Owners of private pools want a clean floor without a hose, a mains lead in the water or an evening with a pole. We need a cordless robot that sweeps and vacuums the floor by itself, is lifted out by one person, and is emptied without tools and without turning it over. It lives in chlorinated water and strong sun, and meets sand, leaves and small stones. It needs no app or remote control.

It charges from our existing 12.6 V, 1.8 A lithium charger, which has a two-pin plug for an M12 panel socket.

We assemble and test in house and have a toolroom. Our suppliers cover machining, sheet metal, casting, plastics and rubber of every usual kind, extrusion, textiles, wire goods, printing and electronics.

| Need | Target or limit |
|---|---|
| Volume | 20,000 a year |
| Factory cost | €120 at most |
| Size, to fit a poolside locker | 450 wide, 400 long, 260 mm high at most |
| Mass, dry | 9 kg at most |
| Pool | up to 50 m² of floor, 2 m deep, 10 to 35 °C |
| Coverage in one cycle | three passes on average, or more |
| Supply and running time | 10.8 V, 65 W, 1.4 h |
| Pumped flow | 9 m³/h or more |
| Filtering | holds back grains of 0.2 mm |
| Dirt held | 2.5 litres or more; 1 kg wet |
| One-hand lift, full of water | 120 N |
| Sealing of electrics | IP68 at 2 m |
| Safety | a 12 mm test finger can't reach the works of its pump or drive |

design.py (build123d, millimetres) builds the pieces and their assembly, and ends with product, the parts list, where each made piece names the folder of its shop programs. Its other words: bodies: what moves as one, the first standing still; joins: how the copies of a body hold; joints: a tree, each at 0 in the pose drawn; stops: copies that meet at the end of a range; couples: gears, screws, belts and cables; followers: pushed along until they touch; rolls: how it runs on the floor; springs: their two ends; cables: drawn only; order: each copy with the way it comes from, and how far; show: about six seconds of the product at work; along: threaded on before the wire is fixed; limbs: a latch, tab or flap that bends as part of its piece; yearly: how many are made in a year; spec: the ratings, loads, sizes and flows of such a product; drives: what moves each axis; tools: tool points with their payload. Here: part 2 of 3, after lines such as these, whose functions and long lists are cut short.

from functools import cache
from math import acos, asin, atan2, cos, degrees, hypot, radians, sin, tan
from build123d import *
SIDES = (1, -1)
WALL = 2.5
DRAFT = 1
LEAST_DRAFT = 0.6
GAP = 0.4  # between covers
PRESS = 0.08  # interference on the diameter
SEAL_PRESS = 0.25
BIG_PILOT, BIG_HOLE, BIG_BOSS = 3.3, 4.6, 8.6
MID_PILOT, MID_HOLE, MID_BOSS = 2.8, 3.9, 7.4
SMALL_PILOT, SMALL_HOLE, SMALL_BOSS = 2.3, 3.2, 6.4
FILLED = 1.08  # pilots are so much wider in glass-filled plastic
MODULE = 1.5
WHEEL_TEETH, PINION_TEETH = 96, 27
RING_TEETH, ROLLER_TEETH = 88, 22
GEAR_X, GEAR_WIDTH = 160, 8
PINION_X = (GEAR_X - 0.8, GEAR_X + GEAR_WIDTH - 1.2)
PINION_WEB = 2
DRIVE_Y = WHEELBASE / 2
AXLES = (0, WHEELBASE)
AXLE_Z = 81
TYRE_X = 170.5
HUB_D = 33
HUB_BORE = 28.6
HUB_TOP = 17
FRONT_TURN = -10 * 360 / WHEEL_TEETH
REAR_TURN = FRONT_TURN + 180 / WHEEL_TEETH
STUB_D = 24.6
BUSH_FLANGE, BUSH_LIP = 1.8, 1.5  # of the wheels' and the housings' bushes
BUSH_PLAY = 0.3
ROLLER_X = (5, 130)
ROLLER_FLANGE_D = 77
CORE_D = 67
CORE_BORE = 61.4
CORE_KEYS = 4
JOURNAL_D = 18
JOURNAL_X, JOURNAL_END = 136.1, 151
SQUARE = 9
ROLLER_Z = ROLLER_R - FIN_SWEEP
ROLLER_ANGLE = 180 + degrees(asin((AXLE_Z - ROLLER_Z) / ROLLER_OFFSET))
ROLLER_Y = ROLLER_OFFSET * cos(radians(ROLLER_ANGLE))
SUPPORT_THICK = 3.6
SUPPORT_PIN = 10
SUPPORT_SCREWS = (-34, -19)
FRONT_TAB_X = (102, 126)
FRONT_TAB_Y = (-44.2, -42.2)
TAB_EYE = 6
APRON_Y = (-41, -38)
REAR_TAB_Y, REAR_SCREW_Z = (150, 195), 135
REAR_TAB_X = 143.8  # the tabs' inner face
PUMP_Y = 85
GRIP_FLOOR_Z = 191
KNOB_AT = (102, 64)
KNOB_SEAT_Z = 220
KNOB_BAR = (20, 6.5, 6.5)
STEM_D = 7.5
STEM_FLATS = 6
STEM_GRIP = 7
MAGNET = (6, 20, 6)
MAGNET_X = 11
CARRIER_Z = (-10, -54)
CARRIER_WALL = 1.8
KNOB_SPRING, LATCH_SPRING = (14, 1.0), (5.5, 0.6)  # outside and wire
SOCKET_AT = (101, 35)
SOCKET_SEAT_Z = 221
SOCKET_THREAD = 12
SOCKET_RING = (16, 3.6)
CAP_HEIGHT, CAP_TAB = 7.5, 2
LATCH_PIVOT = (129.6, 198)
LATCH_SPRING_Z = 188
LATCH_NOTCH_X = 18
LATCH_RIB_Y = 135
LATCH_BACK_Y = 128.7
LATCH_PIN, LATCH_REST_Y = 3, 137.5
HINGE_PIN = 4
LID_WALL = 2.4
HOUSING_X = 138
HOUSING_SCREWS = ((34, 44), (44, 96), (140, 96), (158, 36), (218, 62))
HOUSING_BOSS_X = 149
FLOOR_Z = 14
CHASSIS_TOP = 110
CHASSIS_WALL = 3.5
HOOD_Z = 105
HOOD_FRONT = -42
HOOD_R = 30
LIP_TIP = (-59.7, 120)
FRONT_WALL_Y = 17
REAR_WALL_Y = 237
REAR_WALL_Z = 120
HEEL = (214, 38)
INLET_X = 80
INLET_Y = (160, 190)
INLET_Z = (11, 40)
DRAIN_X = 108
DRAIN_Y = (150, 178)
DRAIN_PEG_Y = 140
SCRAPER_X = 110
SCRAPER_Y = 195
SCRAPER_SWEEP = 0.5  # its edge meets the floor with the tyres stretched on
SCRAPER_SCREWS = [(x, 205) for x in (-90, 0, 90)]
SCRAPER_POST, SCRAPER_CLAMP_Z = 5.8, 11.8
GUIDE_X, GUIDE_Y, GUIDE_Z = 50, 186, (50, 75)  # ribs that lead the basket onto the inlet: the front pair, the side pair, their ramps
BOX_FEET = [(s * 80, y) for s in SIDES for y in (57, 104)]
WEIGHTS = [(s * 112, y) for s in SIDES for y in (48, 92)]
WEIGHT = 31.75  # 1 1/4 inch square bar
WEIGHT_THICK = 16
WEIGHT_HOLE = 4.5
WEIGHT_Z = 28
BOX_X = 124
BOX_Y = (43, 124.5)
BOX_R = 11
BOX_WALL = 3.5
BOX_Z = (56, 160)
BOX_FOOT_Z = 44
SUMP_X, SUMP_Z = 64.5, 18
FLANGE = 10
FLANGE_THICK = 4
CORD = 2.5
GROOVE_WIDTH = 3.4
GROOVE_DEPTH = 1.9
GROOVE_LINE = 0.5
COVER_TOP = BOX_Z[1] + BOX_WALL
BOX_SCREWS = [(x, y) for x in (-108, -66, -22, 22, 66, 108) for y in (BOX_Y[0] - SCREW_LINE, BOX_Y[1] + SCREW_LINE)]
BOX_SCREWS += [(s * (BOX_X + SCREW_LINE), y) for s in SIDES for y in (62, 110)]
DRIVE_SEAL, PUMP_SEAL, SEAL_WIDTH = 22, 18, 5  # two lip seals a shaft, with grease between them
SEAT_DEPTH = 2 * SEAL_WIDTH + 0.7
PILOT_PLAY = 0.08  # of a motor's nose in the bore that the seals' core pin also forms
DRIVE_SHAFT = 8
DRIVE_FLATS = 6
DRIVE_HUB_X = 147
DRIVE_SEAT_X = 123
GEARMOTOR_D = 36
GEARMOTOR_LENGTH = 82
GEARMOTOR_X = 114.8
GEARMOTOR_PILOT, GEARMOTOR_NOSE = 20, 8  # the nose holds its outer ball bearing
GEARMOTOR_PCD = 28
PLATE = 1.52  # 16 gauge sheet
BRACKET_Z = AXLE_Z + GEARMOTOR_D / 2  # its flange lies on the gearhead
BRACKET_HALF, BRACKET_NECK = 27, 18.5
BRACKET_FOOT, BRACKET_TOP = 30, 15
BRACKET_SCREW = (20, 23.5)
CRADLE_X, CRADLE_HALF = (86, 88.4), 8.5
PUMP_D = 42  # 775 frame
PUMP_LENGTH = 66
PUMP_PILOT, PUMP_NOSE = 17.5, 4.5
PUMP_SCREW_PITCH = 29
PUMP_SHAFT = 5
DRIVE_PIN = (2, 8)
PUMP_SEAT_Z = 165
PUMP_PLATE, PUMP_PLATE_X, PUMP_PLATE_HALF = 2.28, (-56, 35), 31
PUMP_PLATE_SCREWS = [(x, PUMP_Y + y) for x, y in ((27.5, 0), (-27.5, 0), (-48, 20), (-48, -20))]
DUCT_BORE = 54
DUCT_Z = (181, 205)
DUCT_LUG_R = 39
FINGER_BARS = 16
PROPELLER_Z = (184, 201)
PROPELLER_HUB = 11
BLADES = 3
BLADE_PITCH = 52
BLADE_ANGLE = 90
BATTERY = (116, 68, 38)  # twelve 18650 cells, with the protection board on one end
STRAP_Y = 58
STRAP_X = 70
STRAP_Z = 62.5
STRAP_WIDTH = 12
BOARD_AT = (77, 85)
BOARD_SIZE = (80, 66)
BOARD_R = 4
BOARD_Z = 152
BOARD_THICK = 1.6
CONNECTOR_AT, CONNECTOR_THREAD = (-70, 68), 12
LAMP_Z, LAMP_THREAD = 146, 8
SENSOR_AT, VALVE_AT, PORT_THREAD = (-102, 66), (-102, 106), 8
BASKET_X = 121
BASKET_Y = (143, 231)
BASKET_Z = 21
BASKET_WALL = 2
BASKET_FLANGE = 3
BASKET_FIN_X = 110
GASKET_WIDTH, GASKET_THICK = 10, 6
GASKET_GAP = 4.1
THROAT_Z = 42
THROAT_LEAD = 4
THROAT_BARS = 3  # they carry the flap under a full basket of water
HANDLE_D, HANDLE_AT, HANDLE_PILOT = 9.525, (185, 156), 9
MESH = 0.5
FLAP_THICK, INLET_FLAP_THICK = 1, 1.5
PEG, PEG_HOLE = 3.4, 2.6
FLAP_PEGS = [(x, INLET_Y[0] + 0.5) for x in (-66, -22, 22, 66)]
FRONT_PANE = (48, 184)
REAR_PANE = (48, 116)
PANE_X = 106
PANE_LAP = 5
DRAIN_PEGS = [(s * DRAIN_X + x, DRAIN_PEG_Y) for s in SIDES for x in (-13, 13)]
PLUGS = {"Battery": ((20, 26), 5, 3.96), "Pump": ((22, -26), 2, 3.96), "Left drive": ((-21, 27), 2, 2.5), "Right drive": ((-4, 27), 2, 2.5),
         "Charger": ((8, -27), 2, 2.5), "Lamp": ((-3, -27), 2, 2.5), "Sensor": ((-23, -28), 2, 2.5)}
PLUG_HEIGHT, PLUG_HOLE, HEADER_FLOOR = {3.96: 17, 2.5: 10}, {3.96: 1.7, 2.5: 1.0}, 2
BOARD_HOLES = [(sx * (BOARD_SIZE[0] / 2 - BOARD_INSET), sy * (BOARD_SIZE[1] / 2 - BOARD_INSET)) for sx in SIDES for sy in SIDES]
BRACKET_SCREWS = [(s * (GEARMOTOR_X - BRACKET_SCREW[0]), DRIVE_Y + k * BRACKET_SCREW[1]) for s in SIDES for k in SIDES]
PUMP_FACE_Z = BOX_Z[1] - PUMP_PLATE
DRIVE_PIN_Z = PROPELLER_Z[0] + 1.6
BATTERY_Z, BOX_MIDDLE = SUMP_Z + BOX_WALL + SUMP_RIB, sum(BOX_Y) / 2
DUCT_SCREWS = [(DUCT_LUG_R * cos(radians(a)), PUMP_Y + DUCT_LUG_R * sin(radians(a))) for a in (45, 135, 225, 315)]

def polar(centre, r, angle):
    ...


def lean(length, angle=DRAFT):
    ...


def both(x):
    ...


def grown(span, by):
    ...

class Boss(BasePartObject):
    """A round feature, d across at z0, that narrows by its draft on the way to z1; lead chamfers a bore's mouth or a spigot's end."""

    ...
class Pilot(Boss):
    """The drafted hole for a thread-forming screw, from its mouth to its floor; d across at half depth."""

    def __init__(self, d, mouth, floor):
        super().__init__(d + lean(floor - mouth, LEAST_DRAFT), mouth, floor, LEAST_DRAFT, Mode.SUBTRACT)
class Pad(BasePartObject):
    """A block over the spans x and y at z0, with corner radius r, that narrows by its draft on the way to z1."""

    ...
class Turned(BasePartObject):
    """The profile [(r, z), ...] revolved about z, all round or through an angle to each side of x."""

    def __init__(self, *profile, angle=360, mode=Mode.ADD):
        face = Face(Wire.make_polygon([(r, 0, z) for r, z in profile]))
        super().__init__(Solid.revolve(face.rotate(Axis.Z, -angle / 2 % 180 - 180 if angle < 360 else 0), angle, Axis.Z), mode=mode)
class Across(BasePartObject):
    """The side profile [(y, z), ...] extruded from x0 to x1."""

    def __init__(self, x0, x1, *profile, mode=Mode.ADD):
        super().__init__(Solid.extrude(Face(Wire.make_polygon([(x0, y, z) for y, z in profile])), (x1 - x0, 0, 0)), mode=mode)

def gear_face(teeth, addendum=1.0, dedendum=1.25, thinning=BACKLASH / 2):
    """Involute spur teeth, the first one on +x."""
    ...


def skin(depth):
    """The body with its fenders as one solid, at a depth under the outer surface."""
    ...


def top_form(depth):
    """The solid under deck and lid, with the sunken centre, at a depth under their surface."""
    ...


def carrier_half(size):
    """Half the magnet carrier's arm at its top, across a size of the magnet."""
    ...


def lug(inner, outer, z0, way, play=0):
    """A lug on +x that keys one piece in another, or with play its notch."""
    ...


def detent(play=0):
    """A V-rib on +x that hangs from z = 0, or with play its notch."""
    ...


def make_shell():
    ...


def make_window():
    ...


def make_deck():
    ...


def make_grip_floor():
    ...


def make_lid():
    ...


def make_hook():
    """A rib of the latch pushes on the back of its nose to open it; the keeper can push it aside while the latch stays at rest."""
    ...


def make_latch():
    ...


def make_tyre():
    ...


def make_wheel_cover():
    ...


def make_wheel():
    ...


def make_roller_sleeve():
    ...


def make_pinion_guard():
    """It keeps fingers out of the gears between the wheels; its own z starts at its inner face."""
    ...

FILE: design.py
def make_roller_core():
    inner, outer = ROLLER_X
    with BuildPart() as core:
        Boss(ROLLER_FLANGE_D, outer, outer + WALL, 0)
        # tube, keys, journal and square drive
        Boss(CORE_D, outer, inner, LEAST_DRAFT)
        with PolarLocations(0, CORE_KEYS):
            Pad((CORE_D / 2 - 3, CORE_D / 2 + 1.2), both(2), outer, outer - 60, draft=LEAST_DRAFT)
        Boss(JOURNAL_D + 6, outer + WALL, JOURNAL_X)
        Boss(JOURNAL_D, JOURNAL_X, JOURNAL_END, LEAST_DRAFT, lead=0.5)
        Pad(both(SQUARE / 2), both(SQUARE / 2), JOURNAL_END, GEAR_X, 1, LEAST_DRAFT)
        Boss(CORE_BORE, inner, outer, LEAST_DRAFT, Mode.SUBTRACT)
        Turned((0, outer), (JOURNAL_D / 2 + 0.5, outer), (JOURNAL_D / 2 + 0.3, JOURNAL_X - WALL), (JOURNAL_D / 2 - WALL, JOURNAL_X - WALL),
               (JOURNAL_D / 2 - 2.8, JOURNAL_END - WALL), (0, JOURNAL_END - WALL), mode=Mode.SUBTRACT)
        Pilot(BIG_PILOT, GEAR_X, JOURNAL_END - WALL)
        add(lug(CORE_BORE / 2 - 1, CORE_D / 2 + 1, inner, 1, 0.1), mode=Mode.SUBTRACT)
        with PolarLocations(21, 4, 45):  # the roller floods and drains through these
            Boss(8, outer, outer + WALL, 0, Mode.SUBTRACT)
    return core.part


def make_roller_cap():
    inner = ROLLER_X[0]
    with BuildPart() as cap:
        Boss(ROLLER_FLANGE_D, inner - WALL, inner, 0)
        # spigot and bearing
        r = (CORE_BORE + PRESS) / 2
        Turned((r - 2.2, inner), (r, inner), (r - lean(11, LEAST_DRAFT), inner + 11), (r - 0.8, inner + 12), (r - 2, inner + 12))
        add(lug(r - 1, r + 1.3, inner, 1))
        Boss(SUPPORT_PIN + 5, inner, inner + 11)
        Boss(SUPPORT_PIN + 0.4, inner - WALL, inner + 11, LEAST_DRAFT, Mode.SUBTRACT, lead=0.5)
        with PolarLocations(18, 4, 45):
            Boss(8, inner - WALL, inner, 0, Mode.SUBTRACT)
    return cap.part


def make_roller_support():
    front, rear = SUPPORT_SCREWS
    with BuildPart() as support:
        with BuildSketch(Plane.YZ):
            with BuildLine():
                arc = CenterArc((ROLLER_Y, ROLLER_Z), 16, 180, 180)
                Polyline(arc @ 0, (front - 8, HOOD_Z), (rear + 8, HOOD_Z), arc @ 1)
            make_face()
        extrude(amount=SUPPORT_THICK / 2, both=True)
        # pins and screw bosses
        with Locations(Plane.YZ * Pos(ROLLER_Y, ROLLER_Z)):
            for s in SIDES:
                Boss(SUPPORT_PIN + 6, 0, s * (ROLLER_X[0] - WALL - 0.3), 0)
                Boss(SUPPORT_PIN, s * 2, s * 16, LEAST_DRAFT, lead=0.5)
                Boss(SUPPORT_PIN - 4.5, s * 16, s * 1.2, mode=Mode.SUBTRACT)
        with Locations(*[(0, y) for y in SUPPORT_SCREWS]):
            Boss(BIG_BOSS - 0.4, HOOD_Z, HOOD_Z - 14, 0)
            Pilot(BIG_PILOT, HOOD_Z, HOOD_Z - 12)
    return support.part


def make_knob():
    length, width, height = KNOB_BAR
    with BuildPart() as knob:
        Pad(both(length / 2 + 1.5), both(width / 2 + 0.8), 0, 1.2, 2, 0)
        Pad(both(length / 2), both(width / 2), 1.2, height, 1.5, 8)
        fillet(knob.faces().sort_by(Axis.Z)[-1].edges(), 0.6)
        # detent ribs, stem with two flats, and pockets
        with PolarLocations(0, 2):
            add(detent())
        shoulder = CARRIER_Z[0]
        Boss(STEM_D, 0, shoulder - STEM_GRIP, LEAST_DRAFT)
        for s in SIDES:
            Pad(both(STEM_D), (s * STEM_FLATS / 2, s * STEM_D), shoulder, shoulder - STEM_GRIP, draft=-LEAST_DRAFT, mode=Mode.SUBTRACT)
        Pilot(SMALL_PILOT, shoulder - STEM_GRIP, height - 2.5)
        for s in SIDES:
            Pad((s * (STEM_D / 2 + 0.2), s * 8), both(1.3), 0, height - 2, draft=3, mode=Mode.SUBTRACT)
    return knob.part


def make_socket_cap():
    ring, height = SOCKET_RING[0] / 2, SOCKET_RING[1]
    with BuildPart() as cap:
        Turned((0, 0), (10, 0), (9.6, CAP_HEIGHT), (0, CAP_HEIGHT))
        fillet(cap.edges().sort_by(Axis.Z)[-1], 1.2)
        Pad((6, 18), both(4), CAP_HEIGHT - CAP_TAB, CAP_HEIGHT, 3, 0)  # pull tab; a nail fits under it
        with Locations((14, 0)):
            Boss(2.4, 2, CAP_HEIGHT, 0, Mode.SUBTRACT)
        Turned((0, CAP_HEIGHT - 1.5), (4.5, CAP_HEIGHT - 1.5), (5.5, CAP_HEIGHT), (0, CAP_HEIGHT), mode=Mode.SUBTRACT)
        # it seals on the socket's ring nut
        Turned((0, 0), (ring - 0.2, 0), (ring - 0.6, 0.5), (ring - 0.6, 1), (ring - 0.15, 1.5), (ring - 0.15, height + 0.3), (0, height + 0.3), mode=Mode.SUBTRACT)
    return cap.part


def peg(z0, way, flap):
    """A peg with a small head, which a silicone flap is pulled over."""
    r = PEG / 2
    return [(0, z0), (r, z0), (r, z0 + way * (flap + 0.2)), (r + 0.2, z0 + way * (flap + 0.5)), (r - 0.4, z0 + way * (flap + 2)), (0, z0 + way * (flap + 2))]


def tub(depth, half):
    """The chassis in side view: hood over the roller, floor, heel and rear wall, at a depth inside them."""
    with BuildPart() as part:
        with BuildSketch(Plane.YZ) as profile:
            front, floor, rear, top = FRONT_WALL_Y + depth, FLOOR_Z + depth, REAR_WALL_Y - depth, REAR_WALL_Z + depth
            Polygon((HOOD_FRONT - depth, HOOD_Z + depth), (front, HOOD_Z + depth), (front + lean(HOOD_Z - FLOOR_Z), floor), (HEEL[0] - 0.4 * depth, floor),
                    (rear - lean(top - HEEL[1]), HEEL[1] + 0.4 * depth), (rear, top), (HOOD_FRONT - depth, top), align=None)
            fillet([v for v in profile.vertices() if abs(v.X - front) < 0.1], HOOD_R + depth)
            fillet([v for v in profile.vertices() if v.Y < HEEL[1] + 5], 9 - depth)
        extrude(amount=half, both=True)
    return part.part


def make_chassis():
    floor, rear = FLOOR_Z + CHASSIS_WALL, REAR_WALL_Y - CHASSIS_WALL
    with BuildPart() as room:
        add(tub(CHASSIS_WALL, HOUSING_X))
        Pad(both(HOUSING_X - 3), (-80, 280), CHASSIS_TOP, FLOOR_Z, draft=LEAST_DRAFT, mode=Mode.INTERSECT)
        Across(-HOUSING_X, HOUSING_X, (-80, CHASSIS_TOP), (rear - 0.2, CHASSIS_TOP), (rear + 0.4, 140), (-80, 140))
    half, (tip_y, tip_z) = FRONT_TAB_X[0] - 1.5, LIP_TIP
    with BuildPart() as apron:  # with the lip it closes the gap behind the nose, so that the pump draws its water through the inlet
        for s in SIDES:
            Pad((s * (half - 2), s * HOUSING_X), APRON_Y, HOOD_Z + 1, 175, draft=LEAST_DRAFT)
            Pad((s * (half - 3), s * half), (tip_y - 3, APRON_Y[1]), HOOD_Z + 1, 175, draft=LEAST_DRAFT)
        Across(-HOUSING_X, HOUSING_X, (HOOD_FRONT, HOOD_Z), (HOOD_FRONT, HOOD_Z + 2), (tip_y, tip_z + 2), (-80, tip_z + 2), (-80, HOOD_Z), mode=Mode.SUBTRACT)
        add(Pos(0, GAP, -GAP) * skin(WALL), mode=Mode.INTERSECT)
    low, high = GUIDE_Z
    front, side = BASKET_Y[0] + lean(205 - floor, LEAST_DRAFT) - GAP, BASKET_X - lean(205 - low, LEAST_DRAFT) + GAP / 2
    with BuildPart() as guides:
        with Locations(*[(s * GUIDE_X, 0) for s in SIDES]):
            Pad(both(1.3), (BOX_Y[1] + 6, front), floor, high, draft=LEAST_DRAFT)
        Across(-GUIDE_X - 2, GUIDE_X + 2, (front, low), (front, high + 1), (BOX_Y[1] + 8, high + 1), mode=Mode.SUBTRACT)
        for s in SIDES:
            Pad((s * side, s * (HOUSING_X - 1)), (GUIDE_Y - 1.3, GUIDE_Y + 1.3), floor, high, draft=LEAST_DRAFT)
        with BuildSketch(Plane.XZ.offset(-GUIDE_Y)):
            Polygon((-side, low), (side, low), (HOUSING_X - 3, high + 1), (3 - HOUSING_X, high + 1), align=None)
        extrude(amount=2, both=True, mode=Mode.SUBTRACT)
    with BuildPart() as ears:  # the shell's screws go into these from outside
        for s in SIDES:
            for y in REAR_TAB_Y:
                Pad((s * (HOUSING_X - 3), s * (HOUSING_X + 2)), (y - 14, y + 14), CHASSIS_TOP, REAR_SCREW_Z + 6, draft=LEAST_DRAFT)
        Pad(both(HOUSING_X), grown(REAR_TAB_Y, 20), CHASSIS_TOP, REAR_SCREW_Z + 6, draft=0, mode=Mode.INTERSECT)
    with BuildPart() as chassis:
        add(tub(0, HOUSING_X))
        add(room.part, mode=Mode.SUBTRACT)
        add([guides.part, ears.part])
        Across(-half, half, (HOOD_FRONT, HOOD_Z), (HOOD_FRONT + 1, HOOD_Z + CHASSIS_WALL), (tip_y + 1, tip_z + 3), LIP_TIP)
        add(apron.part)
        Pad(both(INLET_X + WALL), grown(INLET_Y, WALL), floor, INLET_Z[1], 5)
        Pad(both(INLET_X + WALL), grown(INLET_Y, WALL), FLOOR_Z, INLET_Z[0], 5)
        Pad(both(INLET_X), INLET_Y, *INLET_Z, 3, mode=Mode.SUBTRACT)
        with Locations(*[(s * DRAIN_X + x, 0) for s in SIDES for x in (-12, 0, 12)]):
            Pad(both(4), DRAIN_Y, FLOOR_Z, floor, 3, -DRAFT, Mode.SUBTRACT)
        with Locations(*DRAIN_PEGS):
            Turned(*peg(FLOOR_Z, -1, FLAP_THICK))
        with Locations(*SCRAPER_SCREWS):
            Boss(SMALL_BOSS, floor, BASKET_Z - 0.6)
            Boss(SCRAPER_POST, FLOOR_Z, SCRAPER_CLAMP_Z)
            Pilot(SMALL_PILOT, SCRAPER_CLAMP_Z, BASKET_Z)
        with Locations(*BOX_FEET):
            Boss(16, floor, BOX_FOOT_Z + 2, 2)
            Boss(11.4, FLOOR_Z, BOX_FOOT_Z - WALL, 2, Mode.SUBTRACT)
            Boss(BIG_BOSS + 0.1, BOX_FOOT_Z, BOX_FOOT_Z + 2, -12, Mode.SUBTRACT)
            Boss(BIG_HOLE, FLOOR_Z, BOX_FOOT_Z, 0, Mode.SUBTRACT)
        with Locations(*WEIGHTS):
            Boss(BIG_BOSS, floor, WEIGHT_Z)
            Pad(both(WEIGHT / 2 - 2), both(0.9), floor, WEIGHT_Z)
            Pad(both(0.9), both(WEIGHT / 2 - 2), floor, WEIGHT_Z)
            Pilot(BIG_PILOT, WEIGHT_Z, floor)
        with Locations(*[(0, y) for y in SUPPORT_SCREWS]):
            Boss(BIG_HOLE, HOOD_Z, HOOD_Z + CHASSIS_WALL, 0, Mode.SUBTRACT)
        for s in SIDES:
            tip, hood = FRONT_TAB_Y[0] - 0.3, HOOD_Z + CHASSIS_WALL
            Across(*[s * x for x in grown(FRONT_TAB_X, -TAB_EYE - 0.3)], (HOOD_FRONT, HOOD_Z), (tip, HOOD_Z), (tip, hood - 1.5), (tip + 1.2, hood),
                   (HOOD_FRONT, hood))
            slot = DRIVE_SHAFT / 2 + 2  # the drive shafts drop into these slots
            Across(s * (HOUSING_X - 6), s * HOUSING_X, (DRIVE_Y - slot, AXLE_Z - slot), (DRIVE_Y + slot, AXLE_Z - slot), (DRIVE_Y + slot + 2, CHASSIS_TOP),
                   (DRIVE_Y - slot - 2, CHASSIS_TOP), mode=Mode.SUBTRACT)
            with Locations(Plane.YZ), Locations(*HOUSING_SCREWS):
                Boss(BIG_BOSS, s * HOUSING_X, s * HOUSING_BOSS_X)
                Pilot(BIG_PILOT, s * HOUSING_BOSS_X, s * (HOUSING_X - 0.6))
            with Locations(Plane.YZ), Locations(*[(y, REAR_SCREW_Z) for y in REAR_TAB_Y]):
                Boss(BIG_BOSS, s * HOUSING_X, s * REAR_TAB_X, lead=0.5)
                Pilot(BIG_PILOT, s * REAR_TAB_X, s * (HOUSING_X - 3))
    return chassis.part


def box_form(depth):
    """The motor box with the battery's sump, at a depth inside its walls."""
    floor, sump = BOX_Z[0] + depth, SUMP_X - depth
    with BuildPart() as form:
        with BuildSketch(Plane.XZ) as front:
            half = [(sump - lean(floor - SUMP_Z), SUMP_Z + depth), (sump, floor), (BOX_X + 5, floor), (BOX_X + 5, BOX_Z[1])]
            Polygon(*half, *[(-x, z) for x, z in half[::-1]], align=None)
            fillet([v for v in front.vertices() if v.Y < BOX_Z[0] - 5], 4 - depth)
        extrude(amount=-150)
        Pad(both(BOX_X - depth), grown(BOX_Y, -depth), BOX_Z[1], SUMP_Z, BOX_R - depth, LEAST_DRAFT, Mode.INTERSECT)
    return form.part


def round_box(offset, z0, z1, draft=0):
    with BuildPart() as part:
        Pad(both(BOX_X + offset), grown(BOX_Y, offset), z0, z1, BOX_R + offset, draft)
    return part.part


def seat(floor, way, seal, *behind):
    """The profile of the seat for two lip seals; behind: radius and depth of what follows under its floor."""
    r = (seal - SEAL_PRESS) / 2
    return [(radius, way * (floor + z)) for radius, z in ((0, SEAT_DEPTH), (r + 0.5, SEAT_DEPTH), (r, SEAT_DEPTH - 0.6), (r, 0), *behind, (0, behind[-1][1]))]


def make_motor_box():
    top, floor, under = BOX_Z[1], BOX_Z[0] + BOX_WALL, BOX_Z[1] - FLANGE_THICK
    with BuildPart() as groove:  # for the O-ring, 2.5 cord
        add(round_box(GROOVE_LINE + GROOVE_WIDTH / 2, top, top - GROOVE_DEPTH))
        add(round_box(GROOVE_LINE - GROOVE_WIDTH / 2, top, top - GROOVE_DEPTH), mode=Mode.SUBTRACT)
    with BuildPart() as cradles:  # each gearhead lies in one, in line with the bore that takes its nose
        for s in SIDES:
            Pad([s * x for x in CRADLE_X], (DRIVE_Y - CRADLE_HALF, DRIVE_Y + CRADLE_HALF), floor, AXLE_Z - BRACKET_TOP - 0.5)
        with Locations(Plane.YZ * Pos(DRIVE_Y, AXLE_Z)):
            Boss(GEARMOTOR_D, -BOX_X, BOX_X, 0, Mode.SUBTRACT)
    with BuildPart() as box:
        add([box_form(0), round_box(FLANGE, top, under, DRAFT)])
        with Locations(*BOX_SCREWS):
            Boss(MID_BOSS, under, top - 12.5)
        for s in SIDES:
            with Locations(Plane.YZ * Pos(DRIVE_Y, AXLE_Z)):
                Boss(DRIVE_SEAL + 5.6, s * (BOX_X - 2), s * (DRIVE_SEAT_X + SEAT_DEPTH))
        add([box_form(BOX_WALL), groove.part], mode=Mode.SUBTRACT)
        with Locations(*BOX_SCREWS):
            Pilot(FILLED * MID_PILOT, top, top - 11)
        with Locations(*BOX_FEET):
            Boss(BIG_BOSS - 0.2, BOX_FOOT_Z, BOX_Z[0], -DRAFT)
            Pilot(FILLED * BIG_PILOT, BOX_FOOT_Z, BOX_Z[0] + 0.5)
        with Locations(*[(s * STRAP_X, STRAP_Y) for s in SIDES]):
            Boss(SMALL_BOSS, floor, STRAP_Z)
            Boss(SMALL_BOSS, BOX_Z[0], STRAP_Z - 11)
            Pilot(FILLED * SMALL_PILOT, STRAP_Z, STRAP_Z - 9)
        with GridLocations(BATTERY[0] / 4, 0, 4, 1):
            Pad(both(1.2), grown(BOX_Y, -8), SUMP_Z + BOX_WALL, BATTERY_Z)
        add(cradles.part)
        for x, y in BRACKET_SCREWS:  # posts, cored from outside; the rear ones are tied to the wall
            with Locations((x, y)):
                Boss(SMALL_BOSS + 0.4, BRACKET_Z, floor, -LEAST_DRAFT)
                if y > DRIVE_Y:
                    Pad(both(1.6), (0, BOX_Y[1] - y - 2.5), BRACKET_Z, floor, draft=-LEAST_DRAFT)
                Pilot(FILLED * SMALL_PILOT, BRACKET_Z, BRACKET_Z - 9)
                Boss(3.8, BOX_Z[0], BRACKET_Z - 12.5, LEAST_DRAFT, Mode.SUBTRACT)
        nose = (GEARMOTOR_PILOT + PILOT_PLAY) / 2
        with Locations(Plane.YZ * Pos(DRIVE_Y, AXLE_Z)):
            for s in SIDES:
                Turned(*seat(DRIVE_SEAT_X, s, DRIVE_SEAL, (nose, 0), (nose, -5)), mode=Mode.SUBTRACT)
        with Locations(Plane.XZ * Pos(0, LAMP_Z)):
            Boss(LAMP_THREAD + 0.3, -BOX_Y[0] + 1, -BOX_Y[0] - 5, 0, Mode.SUBTRACT)
    return box.part


def make_box_cover():
    under = BOX_Z[1]
    with BuildPart() as cover:
        add(round_box(-BOX_WALL - 0.3, under, under - 3, 6))
        add(round_box(-BOX_WALL - 2.3, under, under - 3, -DRAFT), mode=Mode.SUBTRACT)
        add(round_box(FLANGE, under, COVER_TOP, DRAFT))
        for s in SIDES:  # ribs against the water's pressure
            Pad((s * 42, s * (BOX_X - 8)), (PUMP_Y + 4, PUMP_Y + 6), COVER_TOP, COVER_TOP + 6)
            Pad((s * 84, s * 86), grown(BOX_Y, -4), COVER_TOP, COVER_TOP + 6)
        with Locations(*BOX_SCREWS):
            Boss(MID_HOLE, under, COVER_TOP, 0, Mode.SUBTRACT)
        with Locations(*DUCT_SCREWS):
            Boss(MID_BOSS, COVER_TOP, DUCT_Z[0])
            Pilot(FILLED * MID_PILOT, DUCT_Z[0], COVER_TOP + 1)
        with Locations(*[(BOARD_AT[0] + x, BOARD_AT[1] + y) for x, y in BOARD_HOLES]):
            Boss(SMALL_BOSS, under, BOARD_Z)
            Pilot(FILLED * SMALL_PILOT, BOARD_Z, BOARD_Z + 8.8)
        with Locations(*PUMP_PLATE_SCREWS):
            Boss(SMALL_BOSS + 0.4, COVER_TOP, under + 10.5)
            Pilot(FILLED * SMALL_PILOT, under, under + 8)
        with Locations(SENSOR_AT, VALVE_AT):
            Boss(PORT_THREAD + 0.3, under, COVER_TOP, 0, Mode.SUBTRACT)
        with Locations((0, PUMP_Y)):
            Boss(PUMP_SEAL + 5.6, COVER_TOP, PUMP_SEAT_Z + SEAT_DEPTH)
            with GridLocations(0, PUMP_SCREW_PITCH, 1, 2):  # closed pockets for the heads of the motor's screws
                Boss(13.4, COVER_TOP, under + 6)
                Boss(8.6, under, under + 3.4, mode=Mode.SUBTRACT)
            nose, roof, mouth = (PUMP_PILOT + PILOT_PLAY) / 2, PUMP_FACE_Z + PUMP_NOSE + 0.2 - PUMP_SEAT_Z, under - PUMP_SEAT_Z
            Turned(*seat(PUMP_SEAT_Z, 1, PUMP_SEAL, (4, 0), (4, roof), (nose, roof), (nose, mouth + 0.4), (nose + 0.4, mouth)), mode=Mode.SUBTRACT)
            with PolarLocations(DUCT_BORE / 2 + 5, FINGER_BARS, 180 / FINGER_BARS):  # they keep stones and fingers from the propeller
                Pad(both(2.5), both(1.1), COVER_TOP, DUCT_Z[0] - 0.3, draft=LEAST_DRAFT)
        with Locations(CONNECTOR_AT):
            Boss(CONNECTOR_THREAD + 0.3, under, COVER_TOP, 0, Mode.SUBTRACT)
    return cover.part


def make_duct():
    r, height = DUCT_BORE / 2, DUCT_Z[1] - DUCT_Z[0]
    with BuildPart() as duct:
        with BuildSketch(Plane.XZ) as section:
            slim = lean(height, LEAST_DRAFT)
            Polygon((r + slim, 0), (r + 6.5, 0), (r + 6.5, WALL), (r + 2 + slim, WALL), (r + 2, height - 0.8), (r + 1.3, height), (r, height), align=None)
            fillet(section.vertices().group_by(Axis.Y)[0].sort_by(Axis.X)[0], 3)
        revolve(axis=Axis.Z)
        with PolarLocations(0, 4, 45):
            Pad((r + 3.5, DUCT_LUG_R + 4.5), both(4.5), 0, WALL, 2, 0)
        with PolarLocations(DUCT_LUG_R, 4, 45):
            Boss(MID_HOLE, 0, WALL, 0, Mode.SUBTRACT)
    return duct.part


def blade_sweep(inner, outer, low, high, extra=0):
    """An upright section carried along one blade's right-hand helix."""
    rise = BLADE_PITCH / 360
    path = Edge.make_helix(BLADE_PITCH, rise * (BLADE_ANGLE + 2 * extra), outer, (0, 0, 0))
    section = Face(Wire.make_polygon([(inner, 0, low), (outer, 0, low), (outer, 0, high), (inner, 0, high)]))
    return Pos(0, 0, -rise * extra) * Rot(0, 0, -extra) * Solid.sweep(section, Wire([path]), is_frenet=True)


def flatted_bore(d, flats, mouth, floor):
    """A bore for a shaft that is cut to the span flats along x; its draft makes it tight at the floor, where the screw draws it home."""
    slack = lean(floor - mouth, LEAST_DRAFT) - 0.02
    with BuildPart() as bore:
        Boss(d + 2 * slack, mouth, floor, LEAST_DRAFT)
        Pad(grown(flats, slack), both(d), mouth, floor, draft=LEAST_DRAFT, mode=Mode.INTERSECT)
    return bore.part


def under_blade():
    return blade_sweep(PROPELLER_HUB / 2 - 1.5, DUCT_BORE / 2 + 2, PROPELLER_Z[0] - PROPELLER_Z[1], 2)

def make_propeller():
    height = PROPELLER_Z[1] - PROPELLER_Z[0]
    blade = blade_sweep(PROPELLER_HUB / 2 - 1, DUCT_BORE / 2 - 1, 0.8, 3.2)
    with BuildPart() as root:  # under a blade the hub's draft runs the other way
        Boss(PROPELLER_HUB + 0.1, 0, height, -LEAST_DRAFT)
        add(under_blade(), mode=Mode.INTERSECT)
    with BuildPart() as propeller:
        Boss(PROPELLER_HUB, 0, height, LEAST_DRAFT)
        with PolarLocations(0, BLADES):
            add(blade)
            add(root.part)
        Boss(PUMP_SHAFT + 0.04, 0, height, 0, Mode.SUBTRACT)
        # the cross pin drives it; the nut clamps the washer on the shaft's shoulder, and not the nylon
        Pad(both(DRIVE_PIN[0] / 2 + 0.05), both(DRIVE_PIN[1] / 2 + 0.1), 0, DRIVE_PIN_Z + DRIVE_PIN[0] / 2 - PROPELLER_Z[0], mode=Mode.SUBTRACT)
    return propeller.part


def pinion_blank(teeth):
    """Teeth on a dished web; the dish takes the screw's head."""
    low, high = PINION_X
    with BuildPart() as blank:
        extrude(Plane.XY.offset(low) * gear_face(teeth), high - low, dir=(0, 0, 1))
        Boss(MODULE * (teeth - 2.5) - 5, high, GEAR_X + PINION_WEB, 3, Mode.SUBTRACT)
    return blank.part


def make_drive_pinion():
    with BuildPart() as pinion:
        add(pinion_blank(PINION_TEETH))
        Boss(DRIVE_SHAFT + 6, PINION_X[0], DRIVE_HUB_X)
        add(flatted_bore(DRIVE_SHAFT, both(DRIVE_FLATS / 2), DRIVE_HUB_X, GEAR_X), mode=Mode.SUBTRACT)  # for the gearmotor's shaft
        Boss(4.4, GEAR_X, GEAR_X + PINION_WEB, 0, Mode.SUBTRACT)
    return pinion.part


def make_roller_pinion():
    with BuildPart() as pinion:
        add(pinion_blank(ROLLER_TEETH))
        Boss(SQUARE + 7.5, PINION_X[0], JOURNAL_END)
        Pad(both(SQUARE / 2 + 0.05), both(SQUARE / 2 + 0.05), JOURNAL_END, GEAR_X, 1, LEAST_DRAFT, Mode.SUBTRACT)
        Boss(BIG_HOLE, GEAR_X, GEAR_X + PINION_WEB, 0, Mode.SUBTRACT)
    return pinion.part


def housing_bush(shaft, length, taper=0):
    """A flanged, keyed bush for a side housing; the flange bears at z = 0, and the bore follows the journal's taper."""
    outer, slim = (shaft + 4 + PRESS) / 2, lean(length, LEAST_DRAFT)
    tip = shaft / 2 + 0.12 - taper
    with BuildPart() as bush:
        Turned((tip + slim + 0.4, BUSH_LIP), (outer + 2, BUSH_LIP), (outer + 2, 0), (outer, 0), (outer - slim, -length + 0.4), (outer - slim - 0.3, -length),
               (tip, -length), (tip + slim, BUSH_LIP - 0.4))
        add(lug(outer - 1, outer + 1.6, 0, -1))
    return bush.part


def make_roller_bush():
    return housing_bush(JOURNAL_D, JOURNAL_END - 2 - HOUSING_X, lean(JOURNAL_END - 2 - JOURNAL_X, LEAST_DRAFT))


def make_wheel_bush():
    low = GEAR_X - TYRE_X
    bore, outer, slim = (STUB_D + BUSH_PLAY) / 2, (HUB_BORE + PRESS) / 2, lean(HUB_TOP - low, LEAST_DRAFT)
    with BuildPart() as bush:
        Turned((bore + 0.5, low - BUSH_FLANGE), (HUB_D / 2, low - BUSH_FLANGE), (HUB_D / 2, low), (outer, low), (outer - slim, HUB_TOP - 0.5),
               (outer - slim - 0.4, HUB_TOP),
               (bore - slim - 0.02, HUB_TOP), (bore, low - BUSH_FLANGE + 0.5))
        add(lug(outer - 1, HUB_D / 2 - 0.2, low, 1))
    return bush.part


def make_wheel_retainer():
    with BuildPart() as retainer:
        Boss(HUB_D + 1, 0, WALL)
        Boss(BIG_HOLE, 0, WALL, 0, Mode.SUBTRACT)
        with Locations((7, 0)):
            Boss(3, 0, -2.3, 5)
    return retainer.part


def make_magnet_carrier():
    """The magnet lies across the reed switch at 0, and along it after a quarter turn."""
    top, bottom = CARRIER_Z
    hub_end = top - STEM_GRIP - 2
    with BuildPart() as carrier:
        Boss(18, top, top - 2, 0)
        Boss(12.6, top - 2, hub_end, LEAST_DRAFT)
        with Locations((MAGNET_X, 0)):
            Pad(both(carrier_half(MAGNET[0])), both(carrier_half(MAGNET[1])), top, bottom, 2, LEAST_DRAFT)
            Pad(both(MAGNET[0] / 2 + 0.1), both(MAGNET[1] / 2 + 0.1), bottom + CARRIER_WALL, top, draft=-LEAST_DRAFT, mode=Mode.SUBTRACT)
        with BuildSketch(Plane.XY.offset(top)):
            Circle(STEM_D / 2)
            Rectangle(STEM_D + 1, STEM_FLATS + 0.1, mode=Mode.INTERSECT)
        extrude(amount=-STEM_GRIP, taper=LEAST_DRAFT, mode=Mode.SUBTRACT)
        Boss(SMALL_HOLE, top, hub_end, 0, Mode.SUBTRACT)
    return carrier.part


def basket_form(depth):
    with BuildPart() as form:
        Pad(both(BASKET_X - depth), grown(BASKET_Y, -depth), 205, BASKET_Z + depth, 6 - depth, LEAST_DRAFT)
        heel = HEEL[0] - 2 - 1.4 * depth
        Across(-150, 150, (heel - 5, BASKET_Z - 5), (heel + 30, BASKET_Z - 5), (heel + 30, BASKET_Z + 30), mode=Mode.SUBTRACT)
    return form.part


def side_pane(lap):
    front, rear = grown(BASKET_Y, lap - 14)
    return [(front, FRONT_PANE[0] - lap), (rear, FRONT_PANE[0] - lap), (rear, 120 + 0.6 * lap), (front, 165 + 1.9 * lap)]


def make_basket():
    rim = LID_WALL + GASKET_GAP
    with BuildPart() as flange:
        Pad(both(BASKET_X + BASKET_FLANGE), grown(BASKET_Y, BASKET_FLANGE), 205, 100, 6 + BASKET_FLANGE, LEAST_DRAFT)
        add(top_form(rim + BASKET_WALL), mode=Mode.SUBTRACT)
        Pad(both(LATCH_NOTCH_X + 4), (BOX_Y[1], BASKET_Y[0] + 1), 100, 205, draft=0, mode=Mode.SUBTRACT)  # the latch swings past here
    with BuildPart() as fins:  # they lean on the motor box, so that the lid can't tip the basket forward
        rest = BOX_Y[1] + FLANGE
        with Locations(*[(s * BASKET_FIN_X, 0) for s in SIDES]):
            Pad(both(1.2), (rest, BASKET_Y[0] + BASKET_WALL), 205, 140, draft=LEAST_DRAFT)
        Across(-BASKET_X, BASKET_X, (rest, BOX_Z[1] - FLANGE_THICK), (BASKET_Y[0] + 2, 142), (BASKET_Y[0] + 2, 130), (rest, 130), mode=Mode.SUBTRACT)
    with BuildPart() as basket:
        add([basket_form(0), flange.part, fins.part])
        add(top_form(rim), mode=Mode.INTERSECT)
        add(basket_form(BASKET_WALL), mode=Mode.SUBTRACT)
        sleeve = WALL + 0.4  # the throat slips over the chassis's inlet
        Pad(both(INLET_X + sleeve + BASKET_WALL), grown(INLET_Y, sleeve + BASKET_WALL), BASKET_Z + BASKET_WALL, THROAT_Z, 7)
        flare = sleeve + THROAT_LEAD
        Pad(both(INLET_X + flare + 1), grown(INLET_Y, flare + 1), BASKET_Z + BASKET_WALL, BASKET_Z + 2 * THROAT_LEAD, 10, 30)
        Pad(both(INLET_X + sleeve), grown(INLET_Y, sleeve), BASKET_Z, INLET_Z[1], 5, mode=Mode.SUBTRACT)
        Pad(both(INLET_X + flare), grown(INLET_Y, flare), BASKET_Z, BASKET_Z + 2 * THROAT_LEAD, 5 + THROAT_LEAD, 30, Mode.SUBTRACT)
        cell = 2 * (INLET_X - 1) / (THROAT_BARS + 1)
        with GridLocations(cell, 0, THROAT_BARS + 1, 1):
            Pad(both(cell / 2 - 1), (INLET_Y[0] + 6, INLET_Y[1] - 1), INLET_Z[1], THROAT_Z, 3, 0, Mode.SUBTRACT)
        with Locations(*FLAP_PEGS):
            Turned(*peg(THROAT_Z, 1, INLET_FLAP_THICK))
        pitch, middle = (2 * PANE_X + 4) / 4, sum(FRONT_PANE) / 2
        with Locations(Plane.XZ), Locations(*[(k * pitch - PANE_X, 0) for k in range(4)]):
            for heights in ((FRONT_PANE[0], middle - 2), (middle + 2, FRONT_PANE[1])):
                Pad((0, pitch - 4), heights, -BASKET_Y[0] + 1, -BASKET_Y[0] - 6, 3, 0, Mode.SUBTRACT)
            Pad((0, pitch - 4), REAR_PANE, -BASKET_Y[1] - 1, -BASKET_Y[1] + 6, 3, 0, Mode.SUBTRACT)
        for s in SIDES:
            Across(s * (BASKET_X - 6), s * (BASKET_X + 1), *side_pane(0), mode=Mode.SUBTRACT)
        with Locations(Plane.YZ * Pos(*HANDLE_AT)):
            Boss(SMALL_HOLE, -BASKET_X, BASKET_X, 0, Mode.SUBTRACT)
        add(meshes(), mode=Mode.SUBTRACT)
    return basket.part


HANDLE_X = round(BASKET_X - BASKET_WALL - lean(205 - HANDLE_AT[1] + HANDLE_D / 2, LEAST_DRAFT), 1)


def make_handle():  # a bar across the basket, above its centre
    with BuildPart() as handle:
        Boss(HANDLE_D, -HANDLE_X, HANDLE_X, 0)
        for s in SIDES:
            Boss(SMALL_PILOT, s * HANDLE_X, s * (HANDLE_X - HANDLE_PILOT), 0, Mode.SUBTRACT)
    return handle.part


def sheet(outline, thickness, radius, holes=(), hole=0):
    """A flat piece cut from sheet."""
    with BuildPart() as part:
        with BuildSketch() as flat:
            Polygon(*outline, align=None)
            fillet(flat.vertices(), radius)
            if holes:
                with Locations(*holes):
                    Circle(hole / 2, mode=Mode.SUBTRACT)
        extrude(amount=thickness)
    return part.part


def oblong(x, y):
    return [(x[0], y[0]), (x[1], y[0]), (x[1], y[1]), (x[0], y[1])]


# Flat pieces: outline, thickness, corner radius, holes, their diameter
FLATS = {
    "front_mesh": (oblong(both(PANE_X + PANE_LAP), grown(FRONT_PANE, PANE_LAP)), MESH, 3),  # polyester monofilament, 180 micron
    "rear_mesh": (oblong(both(PANE_X + PANE_LAP), grown(REAR_PANE, PANE_LAP)), MESH, 3),
    "side_mesh": (side_pane(PANE_LAP), MESH, 3),
    "inlet_flap": (oblong(both(INLET_X + 2), (INLET_Y[0] - 4.5, INLET_Y[1] + 3)), INLET_FLAP_THICK, 4, FLAP_PEGS, PEG_HOLE),
    "drain_flap": (oblong(both(21), (DRAIN_PEG_Y - 6, DRAIN_Y[1] + 6)), FLAP_THICK, 4, [(x - DRAIN_X, y) for x, y in DRAIN_PEGS[:2]], PEG_HOLE),
    "scraper_strip": (oblong(both(SCRAPER_X - 2), both(5)), PLATE, 3, [(x, 0) for x, _ in SCRAPER_SCREWS], SMALL_HOLE),
    "battery_pad": (oblong(both(BATTERY[0] / 2 - 6), both(STRAP_WIDTH / 2)), 2, 2),
    "battery_strap": (oblong(both(STRAP_X + 5), both(STRAP_WIDTH / 2)), PLATE, 3, [(s * STRAP_X, 0) for s in SIDES], SMALL_HOLE),
}


def make_front_mesh():
    return sheet(*FLATS["front_mesh"])


def make_rear_mesh():
    return sheet(*FLATS["rear_mesh"])


def make_side_mesh():
    return sheet(*FLATS["side_mesh"])


def on_wall(origin, x_dir, outward):
    """A mesh panel, flush with the inside of one of the basket's drafted walls; the panel's y is the height."""
    inward, x_dir = -Vector(outward), Vector(x_dir)
    foot = Vector(origin) + inward * lean(205, LEAST_DRAFT)
    rise = Vector(0, 0, 1) - inward * tan(radians(LEAST_DRAFT))
    normal = x_dir.cross(rise).normalized()
    return Location(Plane(foot - normal * MESH * (normal.dot(inward) > 0), x_dir=x_dir, z_dir=normal))


FRONT_MESH_AT = on_wall((0, BASKET_Y[0] + BASKET_WALL, 0), (1, 0, 0), (0, -1, 0))
REAR_MESH_AT = on_wall((0, BASKET_Y[1] - BASKET_WALL, 0), (1, 0, 0), (0, 1, 0))
SIDE_MESHES_AT = [on_wall((s * (BASKET_X - BASKET_WALL), 0, 0), (0, 1, 0), (s, 0, 0)) for s in SIDES]


def meshes():
    """The four panels as they lie on the mould's core; the frame is moulded into their edges."""
    return [FRONT_MESH_AT * make_front_mesh(), REAR_MESH_AT * make_rear_mesh(), *[at * make_side_mesh() for at in SIDE_MESHES_AT]]


def make_inlet_flap():
    return sheet(*FLATS["inlet_flap"])


def make_drain_flap():
    return sheet(*FLATS["drain_flap"])


def make_scraper_strip():
    return sheet(*FLATS["scraper_strip"])


def make_battery_pad():
    return sheet(*FLATS["battery_pad"])


def make_battery_strap():
    return sheet(*FLATS["battery_strap"])


def make_board():
    with BuildPart() as board:
        add(sheet(oblong(both(BOARD_SIZE[0] / 2), both(BOARD_SIZE[1] / 2)), BOARD_THICK, BOARD_R, BOARD_HOLES, SMALL_HOLE))
        for at, pins, pitch in PLUGS.values():
            with Locations(at), GridLocations(pitch, 0, pins, 1):
                Boss(PLUG_HOLE[pitch], 0, BOARD_THICK, 0, Mode.SUBTRACT)
    return board.part


PUMP_PLATE_OUTLINE, PUMP_PLATE_R = oblong(PUMP_PLATE_X, both(PUMP_PLATE_HALF)), 4
PUMP_PLATE_HOLES = [((0, 0), PUMP_PILOT + 0.2), *[((0, s * PUMP_SCREW_PITCH / 2), 4.3) for s in SIDES],
                    *[((x, y - PUMP_Y), SMALL_HOLE + 0.3) for x, y in PUMP_PLATE_SCREWS]]
GEARMOTOR_SCREWS = [polar((0, 0), GEARMOTOR_PCD / 2, a) for a in (45, 135, 225, 315)]
GEARMOTOR_HOLE, BRACKET_BORE, BRACKET_HOLE, BRACKET_WING = 3.4, GEARMOTOR_PILOT + 0.5, SMALL_HOLE + 0.3, 5


def make_pump_plate():
    """Bedded in thermal paste, it leads the pump motor's 12 W into 56 cm2 of the cover, over which the pump draws its water."""
    with BuildPart() as plate:
        add(sheet(PUMP_PLATE_OUTLINE, PUMP_PLATE, PUMP_PLATE_R))
        for at, d in PUMP_PLATE_HOLES:
            with Locations(at):
                Boss(d, 0, PUMP_PLATE, 0, Mode.SUBTRACT)
    return plate.part


def make_motor_bracket():
    """It takes the motor's torque and holds it in its cradle; its holes are loose. The motor's face lies at x = 0, the flange's top at z = 0, and z points down."""
    axis = BRACKET_Z + PLATE - AXLE_Z
    with BuildPart() as bracket:
        with BuildSketch(Plane.XZ) as section:
            Polygon((-BRACKET_FOOT, 0), (PLATE, 0), (PLATE, axis + BRACKET_TOP), (0, axis + BRACKET_TOP), (0, PLATE), (-BRACKET_FOOT, PLATE), align=None)
            fillet([v for v in section.vertices() if v.X > 1 and v.Y < 1], 2 * PLATE)
            fillet([v for v in section.vertices() if abs(v.X) < 0.01 and abs(v.Y - PLATE) < 0.01], PLATE)
        extrude(amount=BRACKET_NECK, both=True)
        Pad((-BRACKET_FOOT, -BRACKET_WING), both(BRACKET_HALF), 0, PLATE, draft=0)
        with Locations(*[(-BRACKET_SCREW[0], s * BRACKET_SCREW[1]) for s in SIDES]):
            Boss(BRACKET_HOLE, 0, PLATE, 0, Mode.SUBTRACT)
        with Locations(Plane.YZ * Pos(0, axis)):
            Boss(BRACKET_BORE, 0, PLATE, 0, Mode.SUBTRACT)
            with Locations(*GEARMOTOR_SCREWS):
                Boss(GEARMOTOR_HOLE, 0, PLATE, 0, Mode.SUBTRACT)
    return bracket.part


def make_trim_weight():
    with BuildPart() as weight:
        Pad(both(WEIGHT / 2), both(WEIGHT / 2), 0, WEIGHT_THICK, draft=0)
        Boss(WEIGHT_HOLE, 0, WEIGHT_THICK, 0, Mode.SUBTRACT)
    return weight.part


def make_scraper():
    foot, rear = FLOOR_Z - WALL, SCRAPER_SCREWS[0][1] + 5
    with BuildPart() as scraper:
        Across(-SCRAPER_X, SCRAPER_X, (SCRAPER_Y + 0.3, -SCRAPER_SWEEP), (SCRAPER_Y + 1.3, -SCRAPER_SWEEP), (SCRAPER_Y + 1.6, foot), (rear, foot), (rear, FLOOR_Z),
               (SCRAPER_Y, FLOOR_Z))
        with Locations(*SCRAPER_SCREWS):
            Boss(SCRAPER_POST, foot, FLOOR_Z, 0, Mode.SUBTRACT)
        with GridLocations(2 * SCRAPER_X / 5, 0, 4, 1):  # slits let the blade follow the floor
            Pad(both(1), (SCRAPER_Y - 1, SCRAPER_Y + 5), -SCRAPER_SWEEP, foot - 1, mode=Mode.SUBTRACT)
    return scraper.part


def coil(outer, wire, length):
    with BuildPart() as spring:
        Turned((outer / 2 - wire, 0), (outer / 2, 0), (outer / 2, length), (outer / 2 - wire, length))
    return spring.part


KNOB_SPRING_FITTED = -CARRIER_Z[0] - WALL
LATCH_SPRING_Y = (LATCH_BACK_Y, LATCH_RIB_Y - 0.07)


def make_knob_spring():
    return coil(*KNOB_SPRING, KNOB_SPRING_FITTED)


def make_latch_spring():
    return coil(*LATCH_SPRING, LATCH_SPRING_Y[1] - LATCH_SPRING_Y[0])


# Bought parts

MOTOR_TERMINAL, PUMP_TERMINAL = 11, (9, -13)


def make_gearmotor():
    """Its face lies at z = 0."""
    r, back, nose, bore = GEARMOTOR_D / 2, -GEARMOTOR_LENGTH, GEARMOTOR_PILOT / 2, DRIVE_SHAFT / 2 + 0.03
    with BuildPart() as motor:
        Turned((0, back - 3), (5, back - 3), (5, back), (r - 1.2, back), (r - 0.2, back + 1), (r - 0.2, -36), (r - 1, -36), (r - 1, -34), (r, -34), (r, -1),
               (r - 1, 0), (nose, 0), (nose, GEARMOTOR_NOSE - 0.5), (nose - 0.5, GEARMOTOR_NOSE), (bore, GEARMOTOR_NOSE), (bore, -10), (0, -10))
        with Locations(*GEARMOTOR_SCREWS):
            Boss(3, 0, -7, 0, Mode.SUBTRACT)
        with Locations(*[(s * MOTOR_TERMINAL, 0) for s in SIDES]):
            Pad(both(0.3), both(1.5), back, back - 5, draft=0)
    return motor.part


def make_gearmotor_shaft():
    r, end = DRIVE_SHAFT / 2, GEAR_X - GEARMOTOR_X
    with BuildPart() as shaft:
        Turned((0, -9.95), (r, -9.95), (r, end - 0.6), (r - 0.6, end), (2, end), (2, end - 9), (0, end - 9))
        for s in SIDES:
            Pad((s * DRIVE_FLATS / 2, s * (r + 1)), both(r), end, DRIVE_HUB_X - GEARMOTOR_X - 0.2, draft=0, mode=Mode.SUBTRACT)
    return shaft.part


def make_pump_motor():
    r, back = PUMP_D / 2, -PUMP_LENGTH
    with BuildPart() as motor:
        Turned((0, back - 4), (7, back - 4), (7, back), (r - 1, back), (r, back + 1), (r, -1.5), (r - 1.5, 0), (PUMP_PILOT / 2, 0), (PUMP_PILOT / 2, PUMP_NOSE),
               (PUMP_SHAFT / 2 + 0.03, PUMP_NOSE), (PUMP_SHAFT / 2 + 0.03, -10), (0, -10))
        with Locations(*[(0, s * PUMP_SCREW_PITCH / 2) for s in SIDES]):
            Boss(4, 0, -8, 0, Mode.SUBTRACT)
        with Locations(*[(s * PUMP_TERMINAL[0], PUMP_TERMINAL[1]) for s in SIDES]):
            Pad(both(2), both(0.3), back, back - 6, draft=0)
    return motor.part


def make_pump_shaft():
    r, top = PUMP_SHAFT / 2, PROPELLER_Z[1] - PUMP_FACE_Z
    with BuildPart() as shaft:
        Turned((0, -9.95), (r, -9.95), (r, top), (2, top), (2, top + 7), (1.5, top + 7.5), (0, top + 7.5))
        with Locations(Plane.XZ * Pos(0, DRIVE_PIN_Z - PUMP_FACE_Z)):
            Boss(DRIVE_PIN[0], -r, r, 0, Mode.SUBTRACT)
    return shaft.part


def make_battery():
    length, width, height = BATTERY
    with BuildPart() as battery:
        Pad(both(length / 2), both(width / 2), 0, height, draft=0)
        fillet(battery.edges().filter_by(Axis.Y), 9)
    return battery.part


def make_box_seal():
    with BuildPart() as ring:
        with BuildSketch(Plane.XY) as path:
            RectangleRounded(2 * (BOX_X + GROOVE_LINE), BOX_Y[1] - BOX_Y[0] + 2 * GROOVE_LINE, BOX_R + GROOVE_LINE)
        line = path.wire()
        with BuildSketch(Plane(line @ 0, z_dir=line % 0)) as section:
            Circle(CORD / 2)
        sweep(section.sketch, line)
    return ring.part


def make_lid_gasket():
    with BuildPart() as gasket:
        outer, inner = BASKET_FLANGE - 0.2, BASKET_FLANGE - 0.2 - GASKET_WIDTH
        Pad(both(BASKET_X + outer), grown(BASKET_Y, outer), 100, 210, 9, 0)
        Pad(both(BASKET_X + inner), grown(BASKET_Y, inner), 100, 210, 1, 0, Mode.SUBTRACT)
        add(top_form(LID_WALL), mode=Mode.INTERSECT)
        add(top_form(LID_WALL + GASKET_THICK), mode=Mode.SUBTRACT)
    return gasket.part


def lip_seal(shaft, outer, width):
    r = shaft / 2
    with BuildPart() as seal:
        Turned((r + 0.4, 0), (outer / 2 - 0.3, 0), (outer / 2, 0.5), (outer / 2, width), (outer / 2 - 1.2, width), (outer / 2 - 1.2, 1.4), (r + 1.6, 1.4),
               (r + 1.6, width - 0.5), (r + 0.5, width - 0.5), (r - 0.1, width - 1.5))
    return seal.part


def ring(bore, outer, width):
    with BuildPart() as part:
        Turned((bore / 2, 0), (outer / 2, 0), (outer / 2, width), (bore / 2, width))
    return part.part


def pan_screw(d, length, head, height, point=0.0):
    """A cross-recessed pan head screw; a thread-forming one has a point."""
    tip = point * d or 0.12 * d
    with BuildPart() as screw:
        Turned((0, -length), (d * (0.1 if point else 0.38), -length), (d / 2, tip - length), (d / 2, 0), (head / 2, 0), (head / 2, 0.5 * height),
               (0.42 * head, 0.82 * height), (0.3 * head, height), (0, height))
        with PolarLocations(0, 2, angular_range=180):
            Pad(both(0.27 * head), both(0.06 * head), height, 0.4 * height, draft=0, mode=Mode.SUBTRACT)
    return screw.part


def tapping_screw(d, length):
    return pan_screw(d, length, 1.9 * d, 0.83 * d, 0.8)


def nut(d, across, height, total=None):
    with BuildPart() as part:
        with BuildSketch():
            RegularPolygon(across / 2, 6, major_radius=False)
        extrude(amount=height)
        if total:
            Boss(across - 0.5, height, total, 0)
        Boss(d, 0, total or height, 0, Mode.SUBTRACT)
    return part.part


def pin(d, length):
    with BuildPart() as part:
        Boss(d, 0, length, 0)
        chamfer(part.edges().filter_by(GeomType.CIRCLE), d / 10)
    return part.part


def make_socket():
    """It comes moulded onto its lead and goes in from under the deck; the deck's top lies at z = 0."""
    r, top = SOCKET_THREAD / 2, SOCKET_RING[1]
    with BuildPart() as socket:
        Turned((0, -24), (3.2, -24), (4, -17), (6.5, -14), (6.5, -WALL - 2.5), (8.5, -WALL - 2.5), (8.5, -WALL), (r, -WALL), (r, top), (4, top), (4, -6), (0, -6))
        with Locations((-1.8, 0), (1.8, 0)):
            Boss(1.5, -6, 0.5, 0)
    return socket.part


def make_socket_nut():
    r, (outer, top) = SOCKET_THREAD / 2, SOCKET_RING
    with BuildPart() as ring_nut:
        Turned((r, 0), (outer / 2 - 0.6, 0), (outer / 2 - 0.6, 1.1), (outer / 2, 1.7), (outer / 2, top - 0.6), (outer / 2 - 0.6, top), (r, top))
        Pad(both(outer / 2), both(0.8), top, top - 0.8, draft=0, mode=Mode.SUBTRACT)
    return ring_nut.part


def make_water_sensor():
    """Two stainless electrodes on a nose that sheds the water."""
    with BuildPart() as sensor:
        Turned((0, -12), (PORT_THREAD / 2, -12), (PORT_THREAD / 2, 0), (6.5, 0), (6.5, 2.5), (4.5, 7), (0, 7))
        with GridLocations(5, 0, 2, 1):
            Boss(1.6, 7, 12, 0)
    return sensor.part


def make_relief_valve():
    with BuildPart() as valve:
        Turned((1.5, -10), (PORT_THREAD / 2, -10), (PORT_THREAD / 2, 0), (6.5, 0), (6.5, 4), (5, 5.5), (0, 5.5), (0, 2), (1.5, 2))
    return valve.part


def make_connector():
    with BuildPart() as connector:
        Turned((0, -12), (CONNECTOR_THREAD / 2, -12), (CONNECTOR_THREAD / 2, 0), (9, 0), (9, 3), (6, 3), (6, 10), (4, 10), (4, 4), (0, 4))
        Pad((3, 5), both(0.8), 4, 10, draft=0)  # key
    return connector.part


def make_lead_plug():
    with BuildPart() as plug:
        Turned((6, 3), (8.5, 3), (8.5, 13), (6.5, 14), (6, 20), (3.5, 23), (0, 23), (0, 10.2), (6, 10.2))
    return plug.part


def make_lamp():
    with BuildPart() as lamp:
        Turned((0, -12), (LAMP_THREAD / 2, -12), (LAMP_THREAD / 2, 0), (5.5, 0), (5.5, 1.5), (3.5, 2), (2.8, 4), (0, 5))
    return lamp.part


def board_plug(pins, pitch, grip=0.02):
    """A keyed plug, as it stands in its header; its friction lock grips by so much a side."""
    half, depth = (pins - 1) * pitch / 2 + 1.6 + grip, 0.7 * pitch + 0.2 + grip
    with BuildPart() as plug:
        Pad(both(half), both(depth), HEADER_FLOOR, PLUG_HEIGHT[pitch], draft=0)
        Pad(both(1), (0, depth + 0.8), HEADER_FLOOR, 0.85 * PLUG_HEIGHT[pitch], draft=0)
    return plug.part


def board_header(pins, pitch):
    with BuildPart() as header:
        Pad(both((pins - 1) * pitch / 2 + 2.4), both(0.7 * pitch + 1), 0, 0.6 * PLUG_HEIGHT[pitch], draft=0)
        add(board_plug(pins, pitch, 0), mode=Mode.SUBTRACT)
    return header.part


def make_cord_end():
    with BuildPart() as end:
        Turned((0, 0), (2, 0), (3, 2), (2.8, 12), (1.6, 16), (2.2, 19), (1.2, 21), (0, 21))
    return end.part


def make_magnet():
    with BuildPart() as magnet:
        Pad(both(MAGNET[0] / 2), both(MAGNET[1] / 2), 0, MAGNET[2], draft=0)
        chamfer(magnet.edges(), 0.3)
    return magnet.part


def on_side(side, x, y, z, turn=0):
    """A piece's own z points outward; turn runs from +y toward +z."""
    return Location(Plane((side * x, y, z), x_dir=(0, 1, 0), z_dir=(side, 0, 0))) * Rot(0, 0, side * turn)


def up(x, y, z):
    return Location((x, y, z))


def down(x, y, z):
    return Location((x, y, z), (0, 180, 0))


ROLLER_TURN = ROLLER_ANGLE - (ROLLER_ANGLE - FRONT_TURN) * RING_TEETH / ROLLER_TEETH + 20 * 360 / ROLLER_TEETH
KNOB = (*KNOB_AT, KNOB_SEAT_Z)
SOCKET = (*SOCKET_AT, SOCKET_SEAT_Z)
CORD_END = (146, 25, 189)
LAMP_Y = BOX_Y[0] + lean(BOX_Z[1] - LAMP_Z, LEAST_DRAFT)

if __name__ == "__main__":
    wheels = [on_side(s, TYRE_X, y, AXLE_Z, turn) for s in SIDES for y, turn in zip(AXLES, (FRONT_TURN, REAR_TURN))]
    stubs = [on_side(s, TYRE_X + HUB_TOP + 0.3, y, AXLE_Z) for s in SIDES for y in AXLES]
    rollers = [on_side(s, 0, ROLLER_Y, ROLLER_Z, ROLLER_TURN) for s in SIDES]
    drives = [on_side(s, 0, DRIVE_Y, AXLE_Z) for s in SIDES]
    board = down(*BOARD_AT, BOARD_Z)
    lamp = Location((0, LAMP_Y, LAMP_Z), (90 + LEAST_DRAFT, 0, 0))
    header = lambda name: board * Pos(*PLUGS[name][0], BOARD_THICK) * board_header(*PLUGS[name][1:])
    plug = lambda name: board * Pos(*PLUGS[name][0], BOARD_THICK) * board_plug(*PLUGS[name][1:])
    big, long, mid, small = tapping_screw(4.2, 13), tapping_screw(4.2, 25), tapping_screw(3.5, 13), tapping_screw(2.9, 9.5)
    m3, m4, shell_screw = pan_screw(3, 6, 5.6, 2.4), pan_screw(4, 8, 8, 3.1), tapping_screw(4.2, 16)
    tyre, wheel, wheel_cover, wheel_bush, retainer = make_tyre(), make_wheel(), make_wheel_cover(), make_wheel_bush(), make_wheel_retainer()
    sleeve, core, cap, roller_pinion, roller_bush = make_roller_sleeve(), make_roller_core(), make_roller_cap(), make_roller_pinion(), make_roller_bush()
    gearmotor, drive_shaft, bracket = make_gearmotor(), make_gearmotor_shaft(), make_motor_bracket()
    drive_pinion, guard = make_drive_pinion(), make_pinion_guard()
    drive_seal, pump_seal = lip_seal(DRIVE_SHAFT, DRIVE_SEAL, SEAL_WIDTH), lip_seal(PUMP_SHAFT, PUMP_SEAL, SEAL_WIDTH)
    weight, drain_flap, side_mesh = make_trim_weight(), make_drain_flap(), make_side_mesh()
    hinge_pin, latch_pin, port_nut = pin(HINGE_PIN, 24), pin(LATCH_PIN, 16), nut(PORT_THREAD, 13, 4)
    assembly = Compound(children=[
        Location() * make_chassis(),  # Chassis-1
        Location() * make_shell(),  # Shell-1
        Location() * make_window(),  # Window-1
        Location() * make_deck(),  # Deck-1
        up(0, 0, GRIP_FLOOR_Z) * make_grip_floor(),  # Grip floor-1
        Location() * make_lid(),  # Lid-1
        Location() * make_lid_gasket(),  # Lid gasket-1
        Location() * make_latch(),  # Latch-1
        Location() * make_hook(),  # Latch hook-1
        *[on_side(s, LATCH_NOTCH_X - 11, *LATCH_PIVOT) * latch_pin for s in SIDES],  # Latch pin
        Location((0, LATCH_SPRING_Y[1], LATCH_SPRING_Z), (90, 0, 0)) * make_latch_spring(),  # Latch spring-1
